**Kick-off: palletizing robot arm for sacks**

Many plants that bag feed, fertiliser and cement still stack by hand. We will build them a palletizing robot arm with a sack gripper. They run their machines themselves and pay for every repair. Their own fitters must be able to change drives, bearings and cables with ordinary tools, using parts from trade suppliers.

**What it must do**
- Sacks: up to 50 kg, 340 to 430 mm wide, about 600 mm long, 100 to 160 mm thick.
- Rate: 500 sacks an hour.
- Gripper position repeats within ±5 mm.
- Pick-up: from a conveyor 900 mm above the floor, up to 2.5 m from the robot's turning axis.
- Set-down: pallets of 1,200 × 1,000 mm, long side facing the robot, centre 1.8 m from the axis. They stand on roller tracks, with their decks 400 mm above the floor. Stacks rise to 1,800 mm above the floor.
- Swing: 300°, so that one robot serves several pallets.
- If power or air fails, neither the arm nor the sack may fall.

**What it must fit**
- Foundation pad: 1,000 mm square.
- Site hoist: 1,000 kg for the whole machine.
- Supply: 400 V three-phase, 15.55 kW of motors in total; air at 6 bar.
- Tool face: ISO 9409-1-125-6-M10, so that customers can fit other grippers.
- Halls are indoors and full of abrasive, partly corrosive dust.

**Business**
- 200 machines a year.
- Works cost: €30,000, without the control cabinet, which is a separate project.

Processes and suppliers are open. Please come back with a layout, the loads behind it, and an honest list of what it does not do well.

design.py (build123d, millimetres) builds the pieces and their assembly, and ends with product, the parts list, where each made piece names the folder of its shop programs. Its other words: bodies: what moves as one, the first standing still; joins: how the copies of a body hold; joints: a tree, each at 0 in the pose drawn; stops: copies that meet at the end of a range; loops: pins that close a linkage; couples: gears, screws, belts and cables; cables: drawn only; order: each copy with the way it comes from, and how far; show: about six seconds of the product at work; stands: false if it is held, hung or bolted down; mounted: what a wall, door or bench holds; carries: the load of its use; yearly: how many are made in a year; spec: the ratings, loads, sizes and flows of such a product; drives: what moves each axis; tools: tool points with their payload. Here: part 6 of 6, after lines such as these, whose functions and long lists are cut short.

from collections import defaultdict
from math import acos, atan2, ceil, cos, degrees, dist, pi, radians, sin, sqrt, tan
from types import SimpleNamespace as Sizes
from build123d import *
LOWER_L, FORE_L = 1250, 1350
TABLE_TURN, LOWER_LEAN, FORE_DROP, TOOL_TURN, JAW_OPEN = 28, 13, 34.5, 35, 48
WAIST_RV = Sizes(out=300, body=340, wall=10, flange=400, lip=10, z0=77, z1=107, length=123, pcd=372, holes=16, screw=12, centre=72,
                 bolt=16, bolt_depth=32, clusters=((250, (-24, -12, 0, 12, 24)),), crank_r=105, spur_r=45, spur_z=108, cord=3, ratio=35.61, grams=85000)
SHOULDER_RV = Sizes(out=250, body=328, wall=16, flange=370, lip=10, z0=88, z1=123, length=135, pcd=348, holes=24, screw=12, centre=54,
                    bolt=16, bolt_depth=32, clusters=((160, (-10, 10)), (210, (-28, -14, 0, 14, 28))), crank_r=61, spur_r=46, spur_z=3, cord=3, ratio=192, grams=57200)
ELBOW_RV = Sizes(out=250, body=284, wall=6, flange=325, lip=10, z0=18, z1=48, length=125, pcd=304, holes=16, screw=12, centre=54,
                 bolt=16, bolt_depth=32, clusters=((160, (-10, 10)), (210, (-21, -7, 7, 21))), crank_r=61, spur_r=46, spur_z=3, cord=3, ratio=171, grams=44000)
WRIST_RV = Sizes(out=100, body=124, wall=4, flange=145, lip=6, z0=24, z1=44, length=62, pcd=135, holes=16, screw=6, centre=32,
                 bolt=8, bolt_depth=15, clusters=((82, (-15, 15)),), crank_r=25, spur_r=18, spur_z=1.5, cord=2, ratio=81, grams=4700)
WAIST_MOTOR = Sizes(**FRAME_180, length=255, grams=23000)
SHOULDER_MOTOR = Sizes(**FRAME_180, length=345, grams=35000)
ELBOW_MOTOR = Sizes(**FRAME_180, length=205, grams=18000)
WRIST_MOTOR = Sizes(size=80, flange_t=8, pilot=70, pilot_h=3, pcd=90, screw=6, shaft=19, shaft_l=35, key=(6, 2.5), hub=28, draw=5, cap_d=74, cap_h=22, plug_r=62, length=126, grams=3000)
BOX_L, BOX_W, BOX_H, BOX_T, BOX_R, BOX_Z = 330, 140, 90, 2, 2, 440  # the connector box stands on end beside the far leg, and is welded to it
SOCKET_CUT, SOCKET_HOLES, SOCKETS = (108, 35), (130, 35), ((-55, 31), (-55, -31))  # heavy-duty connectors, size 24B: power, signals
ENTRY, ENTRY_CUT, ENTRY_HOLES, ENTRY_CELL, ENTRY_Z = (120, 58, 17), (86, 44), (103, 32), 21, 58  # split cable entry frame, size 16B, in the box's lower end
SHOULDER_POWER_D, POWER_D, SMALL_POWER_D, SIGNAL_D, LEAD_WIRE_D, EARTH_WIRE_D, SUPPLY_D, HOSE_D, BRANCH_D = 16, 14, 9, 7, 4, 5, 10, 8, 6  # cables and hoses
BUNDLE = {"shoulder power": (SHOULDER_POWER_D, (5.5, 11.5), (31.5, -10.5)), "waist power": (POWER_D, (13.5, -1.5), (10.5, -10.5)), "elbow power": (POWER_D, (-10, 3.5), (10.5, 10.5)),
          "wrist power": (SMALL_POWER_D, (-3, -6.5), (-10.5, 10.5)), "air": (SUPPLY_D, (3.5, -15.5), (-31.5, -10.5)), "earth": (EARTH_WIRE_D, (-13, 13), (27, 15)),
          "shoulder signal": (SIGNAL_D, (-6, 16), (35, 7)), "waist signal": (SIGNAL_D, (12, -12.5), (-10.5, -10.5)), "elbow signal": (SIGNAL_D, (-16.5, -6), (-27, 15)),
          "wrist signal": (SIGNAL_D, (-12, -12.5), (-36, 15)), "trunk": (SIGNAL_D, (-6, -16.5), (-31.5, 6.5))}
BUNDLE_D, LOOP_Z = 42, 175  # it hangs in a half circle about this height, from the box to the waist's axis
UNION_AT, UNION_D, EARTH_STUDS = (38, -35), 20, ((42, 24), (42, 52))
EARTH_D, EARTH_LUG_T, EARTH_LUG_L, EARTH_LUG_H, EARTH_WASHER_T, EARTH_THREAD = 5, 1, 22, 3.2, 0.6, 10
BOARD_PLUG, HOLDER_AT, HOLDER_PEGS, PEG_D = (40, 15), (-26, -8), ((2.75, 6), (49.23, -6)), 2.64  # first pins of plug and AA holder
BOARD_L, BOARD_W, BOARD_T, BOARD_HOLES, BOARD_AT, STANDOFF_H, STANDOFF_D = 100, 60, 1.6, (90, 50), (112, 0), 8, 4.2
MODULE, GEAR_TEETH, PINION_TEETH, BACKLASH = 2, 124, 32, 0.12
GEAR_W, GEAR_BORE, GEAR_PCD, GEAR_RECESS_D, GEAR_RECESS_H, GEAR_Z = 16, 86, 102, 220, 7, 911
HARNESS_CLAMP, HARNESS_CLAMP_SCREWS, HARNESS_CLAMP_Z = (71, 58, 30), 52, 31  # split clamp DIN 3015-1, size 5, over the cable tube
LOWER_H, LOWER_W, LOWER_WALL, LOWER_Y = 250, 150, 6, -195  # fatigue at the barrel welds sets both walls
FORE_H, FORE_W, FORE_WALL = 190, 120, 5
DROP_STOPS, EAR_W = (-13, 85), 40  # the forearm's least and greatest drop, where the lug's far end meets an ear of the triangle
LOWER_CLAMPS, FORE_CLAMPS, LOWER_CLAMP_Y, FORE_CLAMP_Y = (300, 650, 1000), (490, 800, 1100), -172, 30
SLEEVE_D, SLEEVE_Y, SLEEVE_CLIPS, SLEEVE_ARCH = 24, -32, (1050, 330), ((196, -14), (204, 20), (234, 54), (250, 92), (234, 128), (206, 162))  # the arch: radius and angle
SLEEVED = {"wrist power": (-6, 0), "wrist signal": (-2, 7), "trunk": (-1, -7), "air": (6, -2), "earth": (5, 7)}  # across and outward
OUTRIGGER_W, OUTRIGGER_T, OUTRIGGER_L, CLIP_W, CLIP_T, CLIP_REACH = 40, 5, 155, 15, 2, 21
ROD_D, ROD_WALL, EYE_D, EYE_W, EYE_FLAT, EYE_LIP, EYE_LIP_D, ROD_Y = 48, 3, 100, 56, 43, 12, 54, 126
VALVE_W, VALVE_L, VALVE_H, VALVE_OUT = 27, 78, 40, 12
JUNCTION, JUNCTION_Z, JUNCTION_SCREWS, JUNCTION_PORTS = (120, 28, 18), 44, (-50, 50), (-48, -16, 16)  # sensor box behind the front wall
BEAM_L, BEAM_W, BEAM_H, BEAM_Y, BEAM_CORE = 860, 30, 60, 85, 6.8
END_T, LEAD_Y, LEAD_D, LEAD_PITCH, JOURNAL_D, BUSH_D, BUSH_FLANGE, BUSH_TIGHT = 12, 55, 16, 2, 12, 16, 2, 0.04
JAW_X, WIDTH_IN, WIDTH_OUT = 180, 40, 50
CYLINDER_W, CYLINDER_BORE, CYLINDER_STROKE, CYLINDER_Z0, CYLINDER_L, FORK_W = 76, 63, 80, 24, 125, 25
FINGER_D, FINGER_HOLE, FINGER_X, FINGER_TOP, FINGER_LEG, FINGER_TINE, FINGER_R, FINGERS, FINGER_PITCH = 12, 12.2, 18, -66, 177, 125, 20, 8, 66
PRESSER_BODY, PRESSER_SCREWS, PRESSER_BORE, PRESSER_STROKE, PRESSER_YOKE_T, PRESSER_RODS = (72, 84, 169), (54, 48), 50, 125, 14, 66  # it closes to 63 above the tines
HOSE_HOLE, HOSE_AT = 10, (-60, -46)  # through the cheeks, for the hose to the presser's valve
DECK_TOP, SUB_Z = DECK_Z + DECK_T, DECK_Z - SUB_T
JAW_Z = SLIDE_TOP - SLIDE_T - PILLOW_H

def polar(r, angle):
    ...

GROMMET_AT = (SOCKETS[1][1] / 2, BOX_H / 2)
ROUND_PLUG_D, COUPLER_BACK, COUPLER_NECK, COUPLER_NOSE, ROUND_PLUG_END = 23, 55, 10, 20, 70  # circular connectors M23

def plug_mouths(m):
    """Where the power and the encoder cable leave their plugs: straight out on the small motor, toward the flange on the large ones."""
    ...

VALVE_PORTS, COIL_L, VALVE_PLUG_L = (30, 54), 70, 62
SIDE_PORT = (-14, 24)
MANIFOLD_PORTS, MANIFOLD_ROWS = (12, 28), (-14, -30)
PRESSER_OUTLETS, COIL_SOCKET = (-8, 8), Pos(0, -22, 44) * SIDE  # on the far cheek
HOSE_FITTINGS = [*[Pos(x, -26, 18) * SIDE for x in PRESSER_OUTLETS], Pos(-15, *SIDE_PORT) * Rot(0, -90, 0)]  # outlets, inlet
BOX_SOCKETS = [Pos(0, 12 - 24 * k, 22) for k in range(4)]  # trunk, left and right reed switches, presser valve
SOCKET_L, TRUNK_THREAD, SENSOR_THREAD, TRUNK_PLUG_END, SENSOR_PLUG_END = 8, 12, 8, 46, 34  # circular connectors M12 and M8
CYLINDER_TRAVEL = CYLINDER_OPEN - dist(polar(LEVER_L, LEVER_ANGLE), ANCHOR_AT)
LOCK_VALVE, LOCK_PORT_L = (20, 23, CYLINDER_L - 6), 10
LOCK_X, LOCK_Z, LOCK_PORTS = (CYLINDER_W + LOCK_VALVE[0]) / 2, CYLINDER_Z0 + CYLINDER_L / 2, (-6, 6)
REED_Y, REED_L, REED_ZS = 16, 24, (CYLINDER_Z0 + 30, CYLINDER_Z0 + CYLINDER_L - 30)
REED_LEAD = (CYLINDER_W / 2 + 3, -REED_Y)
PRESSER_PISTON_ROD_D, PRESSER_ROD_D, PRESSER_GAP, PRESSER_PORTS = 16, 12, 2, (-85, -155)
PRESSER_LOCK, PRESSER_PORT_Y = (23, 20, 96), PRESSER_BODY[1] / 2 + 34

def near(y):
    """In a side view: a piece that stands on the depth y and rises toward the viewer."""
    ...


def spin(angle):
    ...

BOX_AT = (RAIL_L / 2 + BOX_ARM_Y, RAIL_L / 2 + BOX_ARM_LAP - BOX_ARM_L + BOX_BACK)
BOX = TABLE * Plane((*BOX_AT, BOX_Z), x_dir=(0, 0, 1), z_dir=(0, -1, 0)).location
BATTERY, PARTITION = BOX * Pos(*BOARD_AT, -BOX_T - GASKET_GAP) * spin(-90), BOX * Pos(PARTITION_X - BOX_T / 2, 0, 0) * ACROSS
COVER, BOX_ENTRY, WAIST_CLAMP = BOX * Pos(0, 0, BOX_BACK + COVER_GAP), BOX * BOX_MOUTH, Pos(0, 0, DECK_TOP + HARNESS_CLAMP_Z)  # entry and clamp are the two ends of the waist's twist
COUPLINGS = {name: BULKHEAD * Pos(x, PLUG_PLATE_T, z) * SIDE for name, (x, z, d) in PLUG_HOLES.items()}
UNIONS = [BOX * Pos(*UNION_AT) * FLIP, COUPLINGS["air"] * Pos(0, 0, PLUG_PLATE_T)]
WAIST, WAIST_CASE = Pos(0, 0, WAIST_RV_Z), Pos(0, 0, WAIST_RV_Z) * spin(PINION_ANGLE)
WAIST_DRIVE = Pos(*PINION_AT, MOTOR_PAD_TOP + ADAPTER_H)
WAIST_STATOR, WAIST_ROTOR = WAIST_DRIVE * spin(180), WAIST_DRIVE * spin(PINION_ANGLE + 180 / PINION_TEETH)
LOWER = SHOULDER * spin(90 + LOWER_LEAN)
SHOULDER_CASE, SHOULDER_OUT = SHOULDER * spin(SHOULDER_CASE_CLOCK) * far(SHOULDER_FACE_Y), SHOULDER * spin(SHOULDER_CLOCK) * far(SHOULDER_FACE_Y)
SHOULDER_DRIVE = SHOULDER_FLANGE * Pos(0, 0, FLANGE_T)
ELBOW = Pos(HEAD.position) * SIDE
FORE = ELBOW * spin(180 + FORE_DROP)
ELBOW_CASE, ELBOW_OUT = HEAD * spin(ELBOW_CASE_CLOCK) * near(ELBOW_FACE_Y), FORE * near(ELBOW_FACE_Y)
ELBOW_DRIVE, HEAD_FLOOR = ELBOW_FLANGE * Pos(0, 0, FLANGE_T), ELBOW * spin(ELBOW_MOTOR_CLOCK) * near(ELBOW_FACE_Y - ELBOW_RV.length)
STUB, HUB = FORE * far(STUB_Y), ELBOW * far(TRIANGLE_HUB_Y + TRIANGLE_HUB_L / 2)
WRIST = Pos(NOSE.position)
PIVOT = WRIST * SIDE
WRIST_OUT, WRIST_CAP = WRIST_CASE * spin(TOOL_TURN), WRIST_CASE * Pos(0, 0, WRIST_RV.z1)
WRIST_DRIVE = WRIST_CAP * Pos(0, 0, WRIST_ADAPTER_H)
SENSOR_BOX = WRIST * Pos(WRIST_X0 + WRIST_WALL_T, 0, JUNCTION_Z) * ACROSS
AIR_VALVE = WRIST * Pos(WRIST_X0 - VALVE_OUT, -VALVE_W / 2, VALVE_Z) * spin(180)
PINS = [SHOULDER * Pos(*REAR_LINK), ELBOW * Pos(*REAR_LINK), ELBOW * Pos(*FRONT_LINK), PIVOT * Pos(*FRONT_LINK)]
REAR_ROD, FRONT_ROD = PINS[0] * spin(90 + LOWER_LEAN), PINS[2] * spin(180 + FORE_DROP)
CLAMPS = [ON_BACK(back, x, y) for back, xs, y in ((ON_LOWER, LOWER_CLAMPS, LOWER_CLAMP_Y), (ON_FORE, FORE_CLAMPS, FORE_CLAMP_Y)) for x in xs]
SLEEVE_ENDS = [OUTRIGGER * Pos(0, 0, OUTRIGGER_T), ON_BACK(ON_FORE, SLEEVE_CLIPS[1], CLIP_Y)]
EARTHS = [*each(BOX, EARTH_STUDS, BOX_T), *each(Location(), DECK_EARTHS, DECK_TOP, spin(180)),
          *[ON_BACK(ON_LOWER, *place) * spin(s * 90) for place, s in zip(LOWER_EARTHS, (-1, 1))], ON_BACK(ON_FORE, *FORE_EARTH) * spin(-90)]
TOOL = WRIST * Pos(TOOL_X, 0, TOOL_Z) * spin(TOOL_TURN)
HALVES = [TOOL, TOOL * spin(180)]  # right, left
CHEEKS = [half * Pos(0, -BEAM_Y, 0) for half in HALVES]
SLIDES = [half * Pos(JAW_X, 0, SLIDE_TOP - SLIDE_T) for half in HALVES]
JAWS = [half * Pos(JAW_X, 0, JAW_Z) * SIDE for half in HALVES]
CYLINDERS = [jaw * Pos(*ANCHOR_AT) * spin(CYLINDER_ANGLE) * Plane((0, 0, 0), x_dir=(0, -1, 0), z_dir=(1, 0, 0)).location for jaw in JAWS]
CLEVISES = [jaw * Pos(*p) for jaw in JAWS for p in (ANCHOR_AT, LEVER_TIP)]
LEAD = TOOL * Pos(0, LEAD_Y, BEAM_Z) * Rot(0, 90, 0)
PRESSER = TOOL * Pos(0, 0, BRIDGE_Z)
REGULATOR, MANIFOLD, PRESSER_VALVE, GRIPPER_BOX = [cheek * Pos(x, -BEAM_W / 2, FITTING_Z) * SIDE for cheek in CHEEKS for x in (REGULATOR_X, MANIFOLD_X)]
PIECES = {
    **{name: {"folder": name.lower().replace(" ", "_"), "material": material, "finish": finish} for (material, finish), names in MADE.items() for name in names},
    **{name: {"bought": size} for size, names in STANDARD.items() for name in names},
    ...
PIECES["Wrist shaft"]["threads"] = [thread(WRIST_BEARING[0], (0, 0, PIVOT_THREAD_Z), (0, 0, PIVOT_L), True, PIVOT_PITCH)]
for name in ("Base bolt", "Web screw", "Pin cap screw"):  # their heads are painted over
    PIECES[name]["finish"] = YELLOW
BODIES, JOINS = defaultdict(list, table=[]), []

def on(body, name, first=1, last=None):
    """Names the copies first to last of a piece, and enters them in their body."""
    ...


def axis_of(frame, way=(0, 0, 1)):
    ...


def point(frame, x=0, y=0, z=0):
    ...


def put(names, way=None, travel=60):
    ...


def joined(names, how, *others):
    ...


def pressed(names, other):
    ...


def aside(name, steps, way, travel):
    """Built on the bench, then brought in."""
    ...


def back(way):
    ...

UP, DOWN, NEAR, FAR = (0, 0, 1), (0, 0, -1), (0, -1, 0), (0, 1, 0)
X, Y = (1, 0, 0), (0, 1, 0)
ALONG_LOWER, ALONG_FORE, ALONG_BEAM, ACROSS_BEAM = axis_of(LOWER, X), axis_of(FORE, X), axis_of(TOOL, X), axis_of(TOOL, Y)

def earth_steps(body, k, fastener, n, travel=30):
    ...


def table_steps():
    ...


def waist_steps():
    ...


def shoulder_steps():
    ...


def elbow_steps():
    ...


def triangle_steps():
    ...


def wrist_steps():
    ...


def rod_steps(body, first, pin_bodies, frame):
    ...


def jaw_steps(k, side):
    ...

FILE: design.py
def gripper_steps():
    t, outward = "tool", (ALONG_BEAM, back(ALONG_BEAM))
    frame = [put(on(t, "Beam", 1, 2)), put(on(t, "Slot nut M8", 2, 3) + on(t, "Slot nut M5", 1, 6), outward[0], 400), put(on(t, "Slot nut M8", 1) + on(t, "Slot nut M8", 4) + on(t, "Slot nut M5", 7, 12), outward[1], 400),
             put(on(t, "Cheek", 1, 2), UP), put(on(t, "Cheek screw", 1, 4), UP, 90), *[put(pressed(on(t, "Cheek dowel", k), f"Cheek-{k}"), UP, 40) for k in (1, 2)],
             *[put(on(t, "Guide rail", n) + on(f"{side} slide", "Carriage", n), DOWN, 40) for n, side in enumerate(("right", "right", "left", "left"), 1)],
             *[{**put(on(t, "Rail screw", 3 * n - 2, 3 * n - 1), DOWN, 40), "aside": {f"Carriage-{n}": [63 * v for v in outward[n > 2]]}} for n in (1, 2, 3, 4)],
             put([name for n in (1, 2, 3, 4) for name in on(t, "Rail screw", 3 * n)], DOWN, 40)]
    lead = [put(on("handwheel", "Lead screw") + on("right slide", "Lead nut", 1) + on("left slide", "Lead nut", 2)
                + joined(on("right slide", "Lead wiper", 1, 2), "snap", "Lead nut-1") + joined(on("left slide", "Lead wiper", 3, 4), "snap", "Lead nut-2"))]
    ends = []
    for k, (side, way) in enumerate(zip(("right", "left"), outward), 1):
        lead += [put(on(f"{side} slide", "Nut bracket", k), way, 220), put(on(f"{side} slide", "Lead nut screw", 2 * k - 1, 2 * k), back(way), 30)]
        ends += [put(on(t, "Lead shim", k), way, 90),
                 *aside(f"{side} end", [put(on(t, "End plate", k)), put(pressed(on(t, "Lead bush", k), f"End plate-{k}"), back(way), 20)], way, 90), put(on(t, "End screw", 4 * k - 3, 4 * k), way, 40)]
    frame += [*aside("lead screw", lead, UP, 130), *ends, put(on("handwheel", "Handwheel"), outward[1], 40), put(on("handwheel", "Handwheel set screw"), DOWN, 50),
              put(on(t, "Presser bridge"), UP, 80), put(on(t, "Bridge screw", 1, 2), back(ACROSS_BEAM)), put(on(t, "Bridge screw", 3, 4), ACROSS_BEAM),
              put(on(t, "Presser cylinder") + on(t, "Presser lock valve") + on("presser", "Presser ram"), DOWN, 120), put(on(t, "Presser screw", 1, 4), UP, 90),
              *jaw_steps(1, "right"), *jaw_steps(2, "left"), put(on("presser", "Press plate"), DOWN, 20), put(on("presser", "Press plate screw", 1, 4), DOWN, 30)]
    valve = [put(on(t, "Presser valve")), *[put(on(t, "Hose fitting", k + 1), axis_of(PRESSER_VALVE * port), 20) for k, port in enumerate(HOSE_FITTINGS)]]
    return [put(pressed(on(t, "Tool dowel"), "Tool flange-1"), DOWN, 30), put(on(t, "Mount plate"), DOWN, 30), put(on(t, "Mount screw", 1, 6), DOWN, 50),
            *aside("gripper", frame, DOWN, 60), put(on(t, "Cheek side screw", 1, 3), back(ACROSS_BEAM)), put(on(t, "Cheek side screw", 4, 6), ACROSS_BEAM),
            put(on(t, "Regulator") + on(t, "Regulator knob"), back(ACROSS_BEAM)), put(on(t, "Manifold"), back(ACROSS_BEAM)), put(on(t, "Fitting screw", 1, 4), back(ACROSS_BEAM)),
            *aside("presser valve", valve, ACROSS_BEAM, 60), put(on(t, "Gripper box"), ACROSS_BEAM), put(on(t, "Fitting screw", 5, 8), ACROSS_BEAM),
            put(on(t, "Trunk plug") + on(t, "Sensor plug", 1, 3), ACROSS_BEAM, 30), put(on(t, "Sensor plug", 4), DOWN, 30)]


def clamp_steps(body, k, earths):
    first, way = 3 * k - 2, axis_of(SLEEVE_ENDS[k - 1])
    return [put(on(body, "Cable clamp", first, first + 2) + on(body, "Sleeve clip", k), way, 30), put(on(body, "Clamp screw", first, first + 2) + on(body, "Clamp screw", len(CLAMPS) + k), way, 30),
            *[step for n in earths for step in earth_steps(body, n, "Earth screw", n - 2)]]


ORDER = [*table_steps(), *waist_steps(), *shoulder_steps(), *elbow_steps(), *triangle_steps(), *wrist_steps(),
         *rod_steps("rear rod", 1, ("turntable", "triangle"), REAR_ROD), *rod_steps("front rod", 3, ("triangle", "wrist"), FRONT_ROD), *gripper_steps(),
         *clamp_steps("lower arm", 1, (5, 6)), *clamp_steps("forearm", 2, (7,))]


# ---------------------------------------------------------------- joints and drives
def hinge(name, parent, body, frame, axis, **more):
    return {"name": name, "type": "hinge", "on": parent, "moves": body, "at": point(frame), "axis": list(axis), **more}


def slide(name, parent, body, frame, axis, **more):
    return {**hinge(name, parent, body, frame, axis, **more), "type": "slide"}


def rotor_couple(rotor, joint, axis, ratio):
    return {"follows": rotor, "drive": joint, "ratio": ratio, "between": [f"{axis} input gear-1", f"{axis} crankshaft-1"], "unit": True}


def drive(joint, axis, rated, peak, speed):
    return {"joint": joint, "by": [f"{axis} motor stator-1", f"{axis} motor rotor-1"], "rated": rated, "peak": peak, "speed": speed, "brake": True}


WAIST_SWING, SHOULDER_BACK, SHOULDER_FORWARD, ARMS_CLOSED, ARMS_OPEN = 165, 30, 60, 23, 150
ARMS_ANGLE, SPARE_STROKE = 90 - FORE_DROP + LOWER_LEAN, (CYLINDER_STROKE - CYLINDER_TRAVEL) / 2
WAIST_MIDDLE = TABLE_TURN + 45  # the arm then points away from the stop pin
# Shoulder and elbow each have their whole range. Together they are held to the triangle's: the controller keeps the forearm
# from 10 degrees above level to 82 below, and 3 degrees further the elbow's lug meets an ear of the triangle.
JOINTS = [
    hinge("waist", "table", "turntable", WAIST, UP, range=[WAIST_MIDDLE - WAIST_SWING, WAIST_MIDDLE + WAIST_SWING]),
    hinge("centre gear", "turntable", "centre gear", Pos(0, 0, GEAR_Z), UP),
    hinge("waist rotor", "turntable", "waist rotor", WAIST_DRIVE, UP),
    hinge("shoulder", "turntable", "lower arm", SHOULDER_OUT, NEAR, range=[-SHOULDER_BACK - LOWER_LEAN, SHOULDER_FORWARD - LOWER_LEAN]),
    hinge("shoulder rotor", "turntable", "shoulder rotor", SHOULDER_DRIVE, NEAR),
    hinge("elbow", "lower arm", "forearm", ELBOW_OUT, NEAR, range=[ARMS_ANGLE - ARMS_OPEN, ARMS_ANGLE - ARMS_CLOSED], after={"shoulder": 19.5}),
    hinge("elbow rotor", "lower arm", "elbow rotor", ELBOW_DRIVE, NEAR),
    hinge("triangle", "forearm", "triangle", HUB, NEAR, range=[FORE_DROP - drop for drop in DROP_STOPS[::-1]]),
    hinge("rear rod", "turntable", "rear rod", PINS[0] * near(ROD_Y), NEAR),
    hinge("front rod", "triangle", "front rod", PINS[2] * near(ROD_Y), NEAR),
    hinge("wrist pivot", "forearm", "wrist", PIVOT, NEAR),
    hinge("tool", "wrist", "tool", WRIST_OUT, UP, range=[-180 - TOOL_TURN, 180 - TOOL_TURN]),
    hinge("wrist rotor", "wrist", "wrist rotor", WRIST_DRIVE, UP),
    hinge("handwheel", "tool", "handwheel", LEAD, ALONG_BEAM, range=[-360 * WIDTH_OUT / LEAD_PITCH, 360 * WIDTH_IN / LEAD_PITCH]),
    slide("presser", "tool", "presser", PRESSER, DOWN, range=[0, PRESSER_STROKE]),
]
LOOPS = [{"between": ["rear rod", "triangle"], "at": point(PINS[1] * near(ROD_Y)), "axis": NEAR}, {"between": ["front rod", "wrist"], "at": point(PINS[3] * near(ROD_Y)), "axis": NEAR}]
COUPLES = [rotor_couple("centre gear", "waist", "Waist", WAIST_RV.ratio),
           {"follows": "waist rotor", "drive": "centre gear", "ratio": -GEAR_TEETH / PINION_TEETH, "between": ["Waist pinion-1", "Centre gear-1"]},
           rotor_couple("shoulder rotor", "shoulder", "Shoulder", SHOULDER_RV.ratio), rotor_couple("elbow rotor", "elbow", "Elbow", ELBOW_RV.ratio), rotor_couple("wrist rotor", "tool", "Wrist", WRIST_RV.ratio)]
# Ratings are the lesser of the reducer's and of motor torque x ratio x 0.8; the waist's peak is its drive's current limit. The reducers are rated at a mean
# 15 rpm, the shoulder's at its top speed of 10 rpm (it gives 4900 N m at 15). With a sack the controller ends the reach at 2790, where the shoulder holds
# 5440 N m; it takes 9500 to bring the arm up to speed in 0.3 s. Such a lift during a full swing tilts the waist with 13900 N m; its main bearings
# are allowed 20580. The jaws work at 6 bar and shut with 159 N m each; sack and presser ask 128 in a full swing. The presser works at the regulator's 5.1 bar.
DRIVES = [drive("waist", "Waist", 3100, 4900, 105), drive("shoulder", "Shoulder", 5500, 12250, 60), drive("elbow", "Elbow", 2500, 6100, 80), drive("tool", "Wrist", 155, 410, 220),
          {"joint": "presser", "by": ["Presser cylinder-1", "Presser ram-1"], "rated": 990, "peak": 1170, "speed": 300}]
STOPS = [{"joint": "triangle", "at": FORE_DROP - drop, "between": [pad, "Triangle-1"]} for drop, pad in zip(DROP_STOPS, ("Stop pad-8", "Stop pad-7"))]
for k, side in enumerate(("right", "left")):
    front = axis_of(JAWS[k])
    JOINTS += [slide(f"{side} width", "tool", f"{side} slide", SLIDES[k], back(axis_of(HALVES[k], X)), range=[-WIDTH_OUT, WIDTH_IN], holds_by=[f"Lead nut-{k + 1}", "Lead screw-1"]),
               hinge(f"{side} jaw", f"{side} slide", f"{side} jaw", JAWS[k], front),
               hinge(f"{side} cylinder", f"{side} slide", f"{side} cylinder", CLEVISES[2 * k], front),
               slide(f"{side} grip", f"{side} cylinder", f"{side} piston", CYLINDERS[k], back(axis_of(CYLINDERS[k])), range=[-round(SPARE_STROKE, 2), round(CYLINDER_STROKE - SPARE_STROKE, 2)])]
    LOOPS.append({"between": [f"{side} piston", f"{side} jaw"], "at": point(CLEVISES[2 * k + 1]), "axis": front})
    COUPLES.append({"follows": f"{side} width", "drive": "handwheel", "ratio": LEAD_PITCH / 360, "between": [f"Lead nut-{k + 1}", "Lead screw-1"], "unit": True})
    DRIVES.append({"joint": f"{side} grip", "by": [f"Jaw cylinder-{k + 1}", f"Jaw piston-{k + 1}"], "rated": 1680, "peak": 1870, "speed": 270})
    STOPS += [{"joint": f"{side} width", "at": WIDTH_IN, "between": [f"Slide plate-{k + 1}", "Presser cylinder-1"]},
              {"joint": f"{side} width", "at": -WIDTH_OUT, "between": [f"Lead nut-{k + 1}", f"Lead shim-{k + 1}"]}]

# ---------------------------------------------------------------- cables and hoses
def via(body, frame, *rows):
    """Stations of a cable: x, y, z in a frame, and the way it runs there if that is fixed."""
    return [[body, point(frame, *row[:3]), axis_of(frame, row[3]) if len(row) > 3 else None] for row in rows]


def cable(d, finish, *runs):
    """Where no way is fixed, the cable follows the circle through a station and its neighbours."""
    stations = [list(station) for run in runs for station in run]
    for before, station, after in zip(stations, stations[1:], stations[2:]):
        if station[2] is None:
            a, b = Vector(station[1]) - Vector(before[1]), Vector(after[1]) - Vector(station[1])
            station[2] = [round(v, 4) for v in (a * (b.length / a.length) + b * (a.length / b.length)).normalized()]
    return {"d": d, "finish": finish, "through": stations}


WORLD, WEST = Location(), back(X)
SHEATH, PALE, YELLOW_HOSE, AIR_HOSE, EARTH_GREEN = "black rubber", "#d9bfa8 plastic", "#e6d27a plastic", "#8a5a2c plastic", "green plastic"
LOOP_AT, CLAMP_UNDERSIDE = (BOX_AT[0], BOX_AT[1] - ENTRY_Z), DECK_TOP + HARNESS_CLAMP_Z - HARNESS_CLAMP[2] / 2
LOOP_R, LOOP_ANGLE, RISER_L = dist(LOOP_AT, (0, 0)) / 2, TABLE_TURN + degrees(atan2(LOOP_AT[1], LOOP_AT[0])), CLAMP_UNDERSIDE - LOOP_Z
TWIST_L = RISER_L + pi * LOOP_R + BOX_Z - BOX_L / 2 - ENTRY[2] - LOOP_Z
LANES = {"elbow power": (-243,), "elbow signal": (-232,), "wrist power": (-223, -43), "wrist signal": (-214, -34), "trunk": (-206, -26), "air": (-196, -16), "earth": (-188,)}  # on lower arm and forearm


def bundle_section(share):
    """Across the waist's bundle, this share of its free length before the clamp."""
    run = share * TWIST_L
    bend = Pos(LOOP_R, 0, max(CLAMP_UNDERSIDE - run, LOOP_Z)) * Rot(0, -degrees(max(run - RISER_L, 0) / LOOP_R), 0) * Pos(-LOOP_R, 0, 0)
    return spin(LOOP_ANGLE) * bend * spin(share * WAIST_MIDDLE - LOOP_ANGLE)


def harness(name, finish, start, *runs):
    """From inside the box, through the split entry and the split clamp. Between them it hangs free for 1240, and lies straight
    with the waist in the middle of its range: either end of that range twists it by 133 degrees a metre, of the 180 allowed."""
    d, place, entry = BUNDLE[name]
    loop = [station for k in (6, 5, 4, 3, 1) for station in via("table" if k > 1 else "turntable", bundle_section(k / 7), (*place, 0, UP))]
    return cable(d, finish, start, via("table", BOX_ENTRY, (*entry, -BOX_T, UP), (*entry, ENTRY[2], UP)), loop,
                 via("turntable", WAIST_CLAMP, *[(*place, s * HARNESS_CLAMP[2] / 2, UP) for s in (-1, 1)]), *runs)


def socket(k, x, y, *rows):
    return via("table", BOX, (SOCKETS[k][0] + x, SOCKETS[k][1] + y, 10, UP), *rows)


def over_deck(*rows):
    return via("turntable", WORLD, *rows)


def into_motor(body, frame, m, k):
    return via(body, frame, (*plug_mouths(m)[k], WEST if m is WRIST_MOTOR else UP))


def into_coupler(name):
    return via("turntable", UNIONS[1], (0, 0, -22, UP)) if name == "air" else via("turntable", COUPLINGS[name], (0, 0, -COUPLER_BACK, UP))


def from_plug(name):
    return via("turntable", UNIONS[1], (0, 0, 16, UP)) if name == "air" else via("turntable", COUPLINGS[name], (0, 0, ROUND_PLUG_END, UP))


def earth_lug(body, k, way):
    return via(body, EARTHS[k], (-EARTH_LUG_L, 0, EARTH_LUG_H, way))


def up_the_arm(name, clamps, *rows):
    """A free loop before the waist motor is the slack for the shoulder's whole range; then the line runs under the clamps of the lower arm."""
    y, rear = LANES[name][0], -(LOWER_H + BUNDLE[name][0]) / 2 - 0.4
    return (over_deck(*rows, (152, y - 18, 1150), (128, y - 10, 1236), (48, y - 3, 1310))
            + via("lower arm", LOWER, (LOWER_CLAMPS[0] - 130, rear - 22, -y), *[(s, rear, -y, X) for s in LOWER_CLAMPS[:clamps]]))


def sleeve_stations():
    """The arch is the slack for the elbow's whole range."""
    middle, half = (CLIP_REACH, SLEEVE_D / 2 + CLIP_T), len(SLEEVE_ARCH) // 2
    ends = [via(body, clip, *[(middle[0], s * CLIP_W, middle[1], NEAR) for s in (1, -1)]) for body, clip in zip(("lower arm", "forearm"), SLEEVE_ENDS)]
    arch = [(*polar(*p), -SLEEVE_Y) for p in SLEEVE_ARCH]
    return ends[0] + via("lower arm", ELBOW, *arch[:half]) + via("forearm", ELBOW, *arch[half:]) + ends[1]


SLEEVE = cable(SLEEVE_D, SHEATH, sleeve_stations())


def in_sleeve(name):
    across, outward = SLEEVED[name]
    return [[body, [round(v, 3) for v in Vector(place) + across * Vector(Y) + outward * Vector(Y).cross(Vector(way))], way] for body, place, way in SLEEVE["through"]]


def arm_line(name, finish, *runs):
    return cable(BUNDLE[name][0], finish, from_plug(name), *runs)


def to_wrist(name, *rows):
    """After the last clamp it bows out sideways: that is the slack for the wrist pivot."""
    (lower_y, y), (across, outward), top = LANES[name], SLEEVED[name], -(FORE_H + BUNDLE[name][0]) / 2 - 0.4
    crossing = via("lower arm", LOWER, ((LOWER_CLAMPS[1] + SLEEVE_CLIPS[0]) / 2, -LOWER_H / 2 - 34 - 2 * outward, -(lower_y + SLEEVE_Y + across) / 2))
    return up_the_arm(name, 2, *rows) + crossing + in_sleeve(name) + via("forearm", FORE, *[(s, top, -y, X) for s in FORE_CLAMPS], (FORE_L - 150, -FORE_H / 2 - 14, 45 - y))


def junction(k, way):
    return via("wrist", SENSOR_BOX, (JUNCTION_PORTS[k], JUNCTION[1] / 2 + 12, JUNCTION[2] / 2, way))


def front_loop(s):
    """The slack for the tool's turn; s is the line's place in the loop."""
    return via("wrist", WRIST, (-520, -38, 141 - s), (s - 590, -46, 62), (s - 565, -48, s / 3 - 42), (-455, -55, s - 110), (-375, -88, s / 2 - 52),
               (-310, -101, s / 2 - 26), (s / 2 - 215, -104, s / 2 - 50), (s / 2 - 160, s / 3 - 104, s / 4 - 82))


def valve_hose(k):
    return cable(HOSE_D, YELLOW_HOSE, via("wrist", AIR_VALVE, (VALVE_PORTS[k], 0, VALVE_H / 2 + 16, UP)), via("wrist", WRIST, (-434 - 12 * k, -25, 98 - 24 * k)), front_loop(24 * k),
                 via("tool", MANIFOLD, (0, 19, MANIFOLD_PORTS[1 - k], NEAR)))


def in_plug(frame, end, way):
    """Between the contacts and the end of a moulded plug."""
    return via("tool", frame, *[(0, 0, z, way) for z in (SOCKET_L, end)[::way[2]]])


def box_plug(k, way):
    return in_plug(GRIPPER_BOX * BOX_SOCKETS[k], SENSOR_PLUG_END if k else TRUNK_PLUG_END, way)


def through_cheek(k, way):
    return via("tool", CHEEKS[k], *[(HOSE_AT[0], s * way[1] * BEAM_W / 2, HOSE_AT[1], way) for s in (-1, 1)])


def jaw_hose(k, port, *rows):
    """It runs round the end of the cheek; its bow is the slack for the width setting."""
    return cable(BRANCH_D, SHEATH, via("tool", MANIFOLD, (23, MANIFOLD_ROWS[1 - k], MANIFOLD_PORTS[port], X)), via("tool", TOOL, *rows),
                 via(("right", "left")[k] + " cylinder", CYLINDERS[k], (LOCK_X, LOCK_PORTS[port], LOCK_Z + LOCK_VALVE[2] / 2 + LOCK_PORT_L, DOWN)))


def reed_lead(k, *rows):
    return cable(LEAD_WIRE_D, SHEATH, box_plug(2 - k, UP), via("tool", TOOL, *rows),
                 via(("right", "left")[k] + " cylinder", CYLINDERS[k], (*REED_LEAD, CYLINDER_Z0 + CYLINDER_L, DOWN), (*REED_LEAD, REED_ZS[1] + REED_L / 2, DOWN)))


def reed_link(k):
    """The two switches of a cylinder share one lead of four cores."""
    return cable(LEAD_WIRE_D, SHEATH, via(("right", "left")[k] + " cylinder", CYLINDERS[k], (*REED_LEAD, REED_ZS[0] + REED_L / 2, UP), (*REED_LEAD, REED_ZS[1] - REED_L / 2, UP)))


def presser_hose(k):
    return cable(BRANCH_D, SHEATH, via("tool", PRESSER_VALVE, (PRESSER_OUTLETS[k], -36, 18, NEAR), (PRESSER_OUTLETS[k], -80, 18, NEAR)), via("tool", PRESSER, (0, PRESSER_PORT_Y, PRESSER_PORTS[k], NEAR)))


def battery_lead(k, finish):
    return cable(1.6, finish, via("table", BATTERY, (BOARD_PLUG[0], BOARD_PLUG[1] - 2.5 * k, STANDOFF_H + BOARD_T + 4, UP)), via("table", BOX, (132 - 3 * k, -26 - 3 * k, 66)),
                 via("table", PARTITION, *[(GROMMET_AT[0] + 0.9 - 1.8 * k, GROMMET_AT[1], z, DOWN) for z in (BOX_T + 2, -2)]), via("table", BOX, (SOCKETS[1][0] + 46, SOCKETS[1][1] + 13 - 3 * k, 10, DOWN)))


# Supply, from the cabinet through the two sockets and the union on the connector box:
#   400 V 3~ behind a 32 A breaker: four servo drives. Rated and peak current: waist 16.5 / 41 A and shoulder 26 / 65 A on contacts of 70 A,
#   elbow 12 / 28 A on contacts of 40 A (30 A at the plug plate), wrist 2.6 / 8 A on contacts of 16 A.
#   24 V behind a 5 A fuse: four brakes (1 A each, the wrist's 0.4 A), each switched by its drive; four valve coils (0.13 A at most) and four reed switches, on the controller's I/O.
#   5 V, 0.15 A from each drive: its encoder. 3.6 V, 0.1 mA from the battery board: the encoders' turn counters, bridged in at the signal socket.
#   Air, 6 bar, through a lockable dump valve and a pressure switch at the cabinet: the valve on the wrist, which works the jaws. Its live hose also feeds
#   the regulator and the presser's own valve. Without current, without air or with a burst hose, the lock valves hold both jaws and the presser where they are:
#   friction then holds the sack lengthwise with 990 N, and the hardest stop asks 680.
#   Protective earth, 6 mm2: from the power socket to a stud in the box, which is one weldment with the table; from a second stud to the deck, from there to the
#   lower arm and from that to the forearm. Each motor's earth core also bonds its own link, the wrist among them.
# The shoulder motor has a cable of 4 x 6 + 2 x 1 mm2 (phases, earth, brake) from the power socket, waist and elbow one of 4 x 4 + 2 x 1, the wrist one of 4 x 1 + 2 x 0.5;
# each encoder has three screened pairs from the signal socket. A trunk of 12 x 0.25 runs from there to the junction box, for the wrist's valve; one lead
# of 8 x 0.14 goes on with the hoses to the gripper box, for the reed switches and the presser's valve. All are rated for torsion, and made up with their plugs on the bench.
# The stop buttons and the fence, at the cabinet, take the torque off all four drives in two channels, drop the brakes, cut the valves' coils and dump the air.
CABLES = [
    harness("waist power", SHEATH, socket(0, 26, -7, (-58, 20, 63)), over_deck((-7, -17, 1071)), into_motor("turntable", WAIST_STATOR, WAIST_MOTOR, 0)),
    harness("waist signal", SHEATH, socket(1, 14, 10, (-80, -14, 62)), over_deck((20, -42, 1085), (0, -105, 1150)), into_motor("turntable", WAIST_STATOR, WAIST_MOTOR, 1)),
    harness("shoulder power", SHEATH, socket(0, 8, 9, (-64, 39, 51, (-1, 0, 1)), (-106, 36, 68.5, WEST)), over_deck((5.5, 27, 1034, (0, 1, 1)), (5.5, 66, 1050, Y), (-4, 175, 1095), (-45, 256, 1271)), into_motor("turntable", SHOULDER_DRIVE, SHOULDER_MOTOR, 0)),
    harness("shoulder signal", SHEATH, socket(1, -40, 12, (-100, -13, 30), (-136, 26, 45)), over_deck((-11, 60, 1045), (-24, 180, 1085), (-50, 310, 1240)), into_motor("turntable", SHOULDER_DRIVE, SHOULDER_MOTOR, 1)),
    harness("elbow power", SHEATH, socket(0, 5, -9, (-64, 21, 43, (-1, 0, 1)), (-97, 18, 57, WEST)), over_deck((-40, -20, 1065)), into_coupler("elbow power")),
    harness("elbow signal", SHEATH, socket(1, -42, 2, (-113, -25, 39)), over_deck((-54, -38, 1053)), into_coupler("elbow signal")),
    harness("wrist power", SHEATH, socket(0, -26, -11, (-97, 11, 44)), over_deck((-14, -30, 1062)), into_coupler("wrist power")),
    harness("wrist signal", PALE, socket(1, -42, -9, (-113, -41, 39)), over_deck((-36, -42, 1045)), into_coupler("wrist signal")),
    harness("trunk", PALE, socket(1, -22, -3), over_deck((4, -49, 1073)), into_coupler("trunk")),
    harness("air", AIR_HOSE, via("table", BOX, (*UNION_AT, 22, UP), (23, -35, 55), (-14, -35, 73)), over_deck((6, -62, 1048)), into_coupler("air")),
    harness("earth", EARTH_GREEN, earth_lug("table", 1, WEST) + via("table", BOX, (-34, 58, 63), (-102, 56, 30)), over_deck((-47, -8, 1049), (-43, -40, 999)), earth_lug("turntable", 2, X)),
    cable(EARTH_WIRE_D, EARTH_GREEN, socket(0, 22, 15, (-33, 46, 24, UP), (-17, 35, 44, (3, -2, 0)), (0, 24, 25, DOWN)), earth_lug("table", 0, X)),
    battery_lead(0, "red plastic"), battery_lead(1, "black plastic"),

    arm_line("elbow power", SHEATH, up_the_arm("elbow power", 3, (-27, -285, 1083), (95, -264, 1100)), via("lower arm", ELBOW, (196, -110, 290)), into_motor("lower arm", ELBOW_DRIVE, ELBOW_MOTOR, 0)),
    arm_line("elbow signal", SHEATH, up_the_arm("elbow signal", 3, (-30, -261, 1040), (95, -258, 1062)), via("lower arm", ELBOW, (217, -160, 246), (260, -132, 296), (250, -55, 345), (180, -8, 400)),
             into_motor("lower arm", ELBOW_DRIVE, ELBOW_MOTOR, 1)),
    arm_line("wrist power", SHEATH, to_wrist("wrist power", (-3, -261, 1084), (95, -250, 1092)), via("wrist", WRIST, (10, -165, 128), (-70, -110, 116), (-120, -30, 120)), into_motor("wrist", WRIST_DRIVE, WRIST_MOTOR, 0)),
    arm_line("wrist signal", PALE, to_wrist("wrist signal", (0, -256, 1043), (99, -241, 1065)), via("wrist", WRIST, (-21, -163, 176), (-73, -128, 121), (-120, -10, 160)), into_motor("wrist", WRIST_DRIVE, WRIST_MOTOR, 1)),
    arm_line("trunk", PALE, to_wrist("trunk", (31, -250, 1079), (110, -230, 1090)), via("wrist", WRIST, (5, -150, 116), (-110, -150, 92), (-240, -84, 92), (-310, -56, 118)), junction(0, NEAR)),
    arm_line("air", AIR_HOSE, to_wrist("air", (44, -215, 1043), (116, -213, 1075)),
             via("wrist", WRIST, (10, -150, 100), (-90, -175, 72), (-200, -125, 42), (-315, -109, 10), (-378, -118, -28), (-399, -96, -87), (-405, -47, -99)), via("wrist", AIR_VALVE, (sum(VALVE_PORTS) / 2, 0, -VALVE_H / 2 - 16, UP))),
    cable(EARTH_WIRE_D, EARTH_GREEN, earth_lug("turntable", 3, WEST), up_the_arm("earth", 1, (160, -214, 965), (215, -210, 1040)), earth_lug("lower arm", 4, X)),
    cable(EARTH_WIRE_D, EARTH_GREEN, earth_lug("lower arm", 5, WEST), via("lower arm", LOWER, (850, -159, 90)), in_sleeve("earth"), earth_lug("forearm", 6, X)), SLEEVE,

    cable(LEAD_WIRE_D, PALE, junction(1, Y), via("wrist", WRIST, (-352, -8, 112), (-415, 12, 50), (-480, 14, 0), (-578, 31, -26), (-593, 7, -26)),
          via("wrist", AIR_VALVE, (VALVE_L + COIL_L + VALVE_PLUG_L, 0, -8, WEST))),
    cable(LEAD_WIRE_D, SHEATH, junction(2, Y), via("wrist", WRIST, (-365, 8, 116), (-440, -18, 116)), front_loop(12),
          via("tool", TOOL, (69, -161, -31), (134, -78, -19), (103, -25, -32), (-41, 25, -28), (-132, 66, -30), (-136, 150, -30), (-100, 194, -30)), box_plug(0, DOWN)),
    cable(LEAD_WIRE_D, SHEATH, box_plug(3, UP), via("tool", TOOL, (-60, 178, -118), (-28, 158, -130)), in_plug(PRESSER_VALVE * COIL_SOCKET, SENSOR_PLUG_END, DOWN)),
    reed_lead(0, (-48, 181, -76), (60, 160, -62), (134, 90, -52), (122, 20, -42), (160, -30, -50)), reed_lead(1, (-97, 179, -54), (-134, 129, -54), (-128, 32, -47), (-142, -20, -42), (-193, 10, -63)), reed_link(0), reed_link(1),
    valve_hose(0), valve_hose(1),
    jaw_hose(0, 0, (136, -95, -63), (127, -30, -59), (134, 35, -69), (184, 25, -85)), jaw_hose(0, 1, (148, -97, -62), (135, -32, -59), (146, 21, -64), (192, 17, -71)),
    jaw_hose(1, 0, (154, -93, -50), (122, -38, -46), (-52, -41, -38), (-149, -52, -78), (-201, -9, -62)), jaw_hose(1, 1, (166, -90, -42), (118, -44, -37), (-60, -30, -35), (-132, -26, -84), (-190, 4, -78)),
    cable(HOSE_D, YELLOW_HOSE, via("tool", MANIFOLD, (-23, *SIDE_PORT, WEST)), via("tool", REGULATOR, (24, *SIDE_PORT, WEST))),
    cable(BRANCH_D, SHEATH, via("tool", REGULATOR, (-24, *SIDE_PORT, WEST), (-63, -7, 21)), through_cheek(0, Y), via("tool", TOOL, (0, 0, -44, X)), through_cheek(1, NEAR),
          via("tool", PRESSER_VALVE, (-64, -7, 20), (-25, *SIDE_PORT, X))), presser_hose(0), presser_hose(1),
]

CLOSED = round(CYLINDER_TRAVEL, 1)

product = {
    "name": "Four-axis sack palletizing robot with finger gripper",
    "yearly": 200,
    "pieces": PIECES,
    "bodies": dict(BODIES),
    "joins": JOINS,
    "joints": JOINTS,
    "loops": LOOPS,
    "couples": COUPLES,
    "stops": STOPS,
    "drives": DRIVES,
    "tools": [{"on": "Tool flange-1", "at": point(TOOL, 0, 0, JAW_Z + FINGER_TOP - FINGER_LEG), "payload_kg": 50}],
    "cables": CABLES,
    "order": ORDER,
    # One cycle: down to the conveyor, grip, press, lift and swing, turn the sack, pull the tines from under it on the stack, return.
    "show": [{"move": {"shoulder": 16, "elbow": -3}, "seconds": 0.7},
             {"move": {"right grip": CLOSED, "left grip": CLOSED}, "seconds": 0.4},
             {"move": {"presser": 100}, "seconds": 0.4},
             {"move": {"shoulder": -8, "elbow": -8, "waist": 50}, "seconds": 0.9},
             {"move": {"waist": 110, "shoulder": 40, "elbow": -42, "tool": -125}, "seconds": 1.4},
             {"move": {"right grip": 0, "left grip": 0}, "seconds": 0.4},
             {"move": {"presser": 0}, "seconds": 0.4},
             {"move": {"waist": 0, "shoulder": 0, "elbow": 0, "tool": 0}, "seconds": 1.8}],
    "carries": [{"on": [f"Finger-{k + 1}" for k in range(2 * FINGERS)], "newtons": 490 + 990}],  # the sack, and the presser on it
    "stands": False,
    "mounted": [f"Table foot-{k}" for k in (1, 2, 3, 4)],  # by eight M20 anchors, which belong to the floor
    "spec": {"grams": 762000, "volts": 400, "watts": 15550, "mates": [["Tool flange-1", "PCD 125"]]},
}
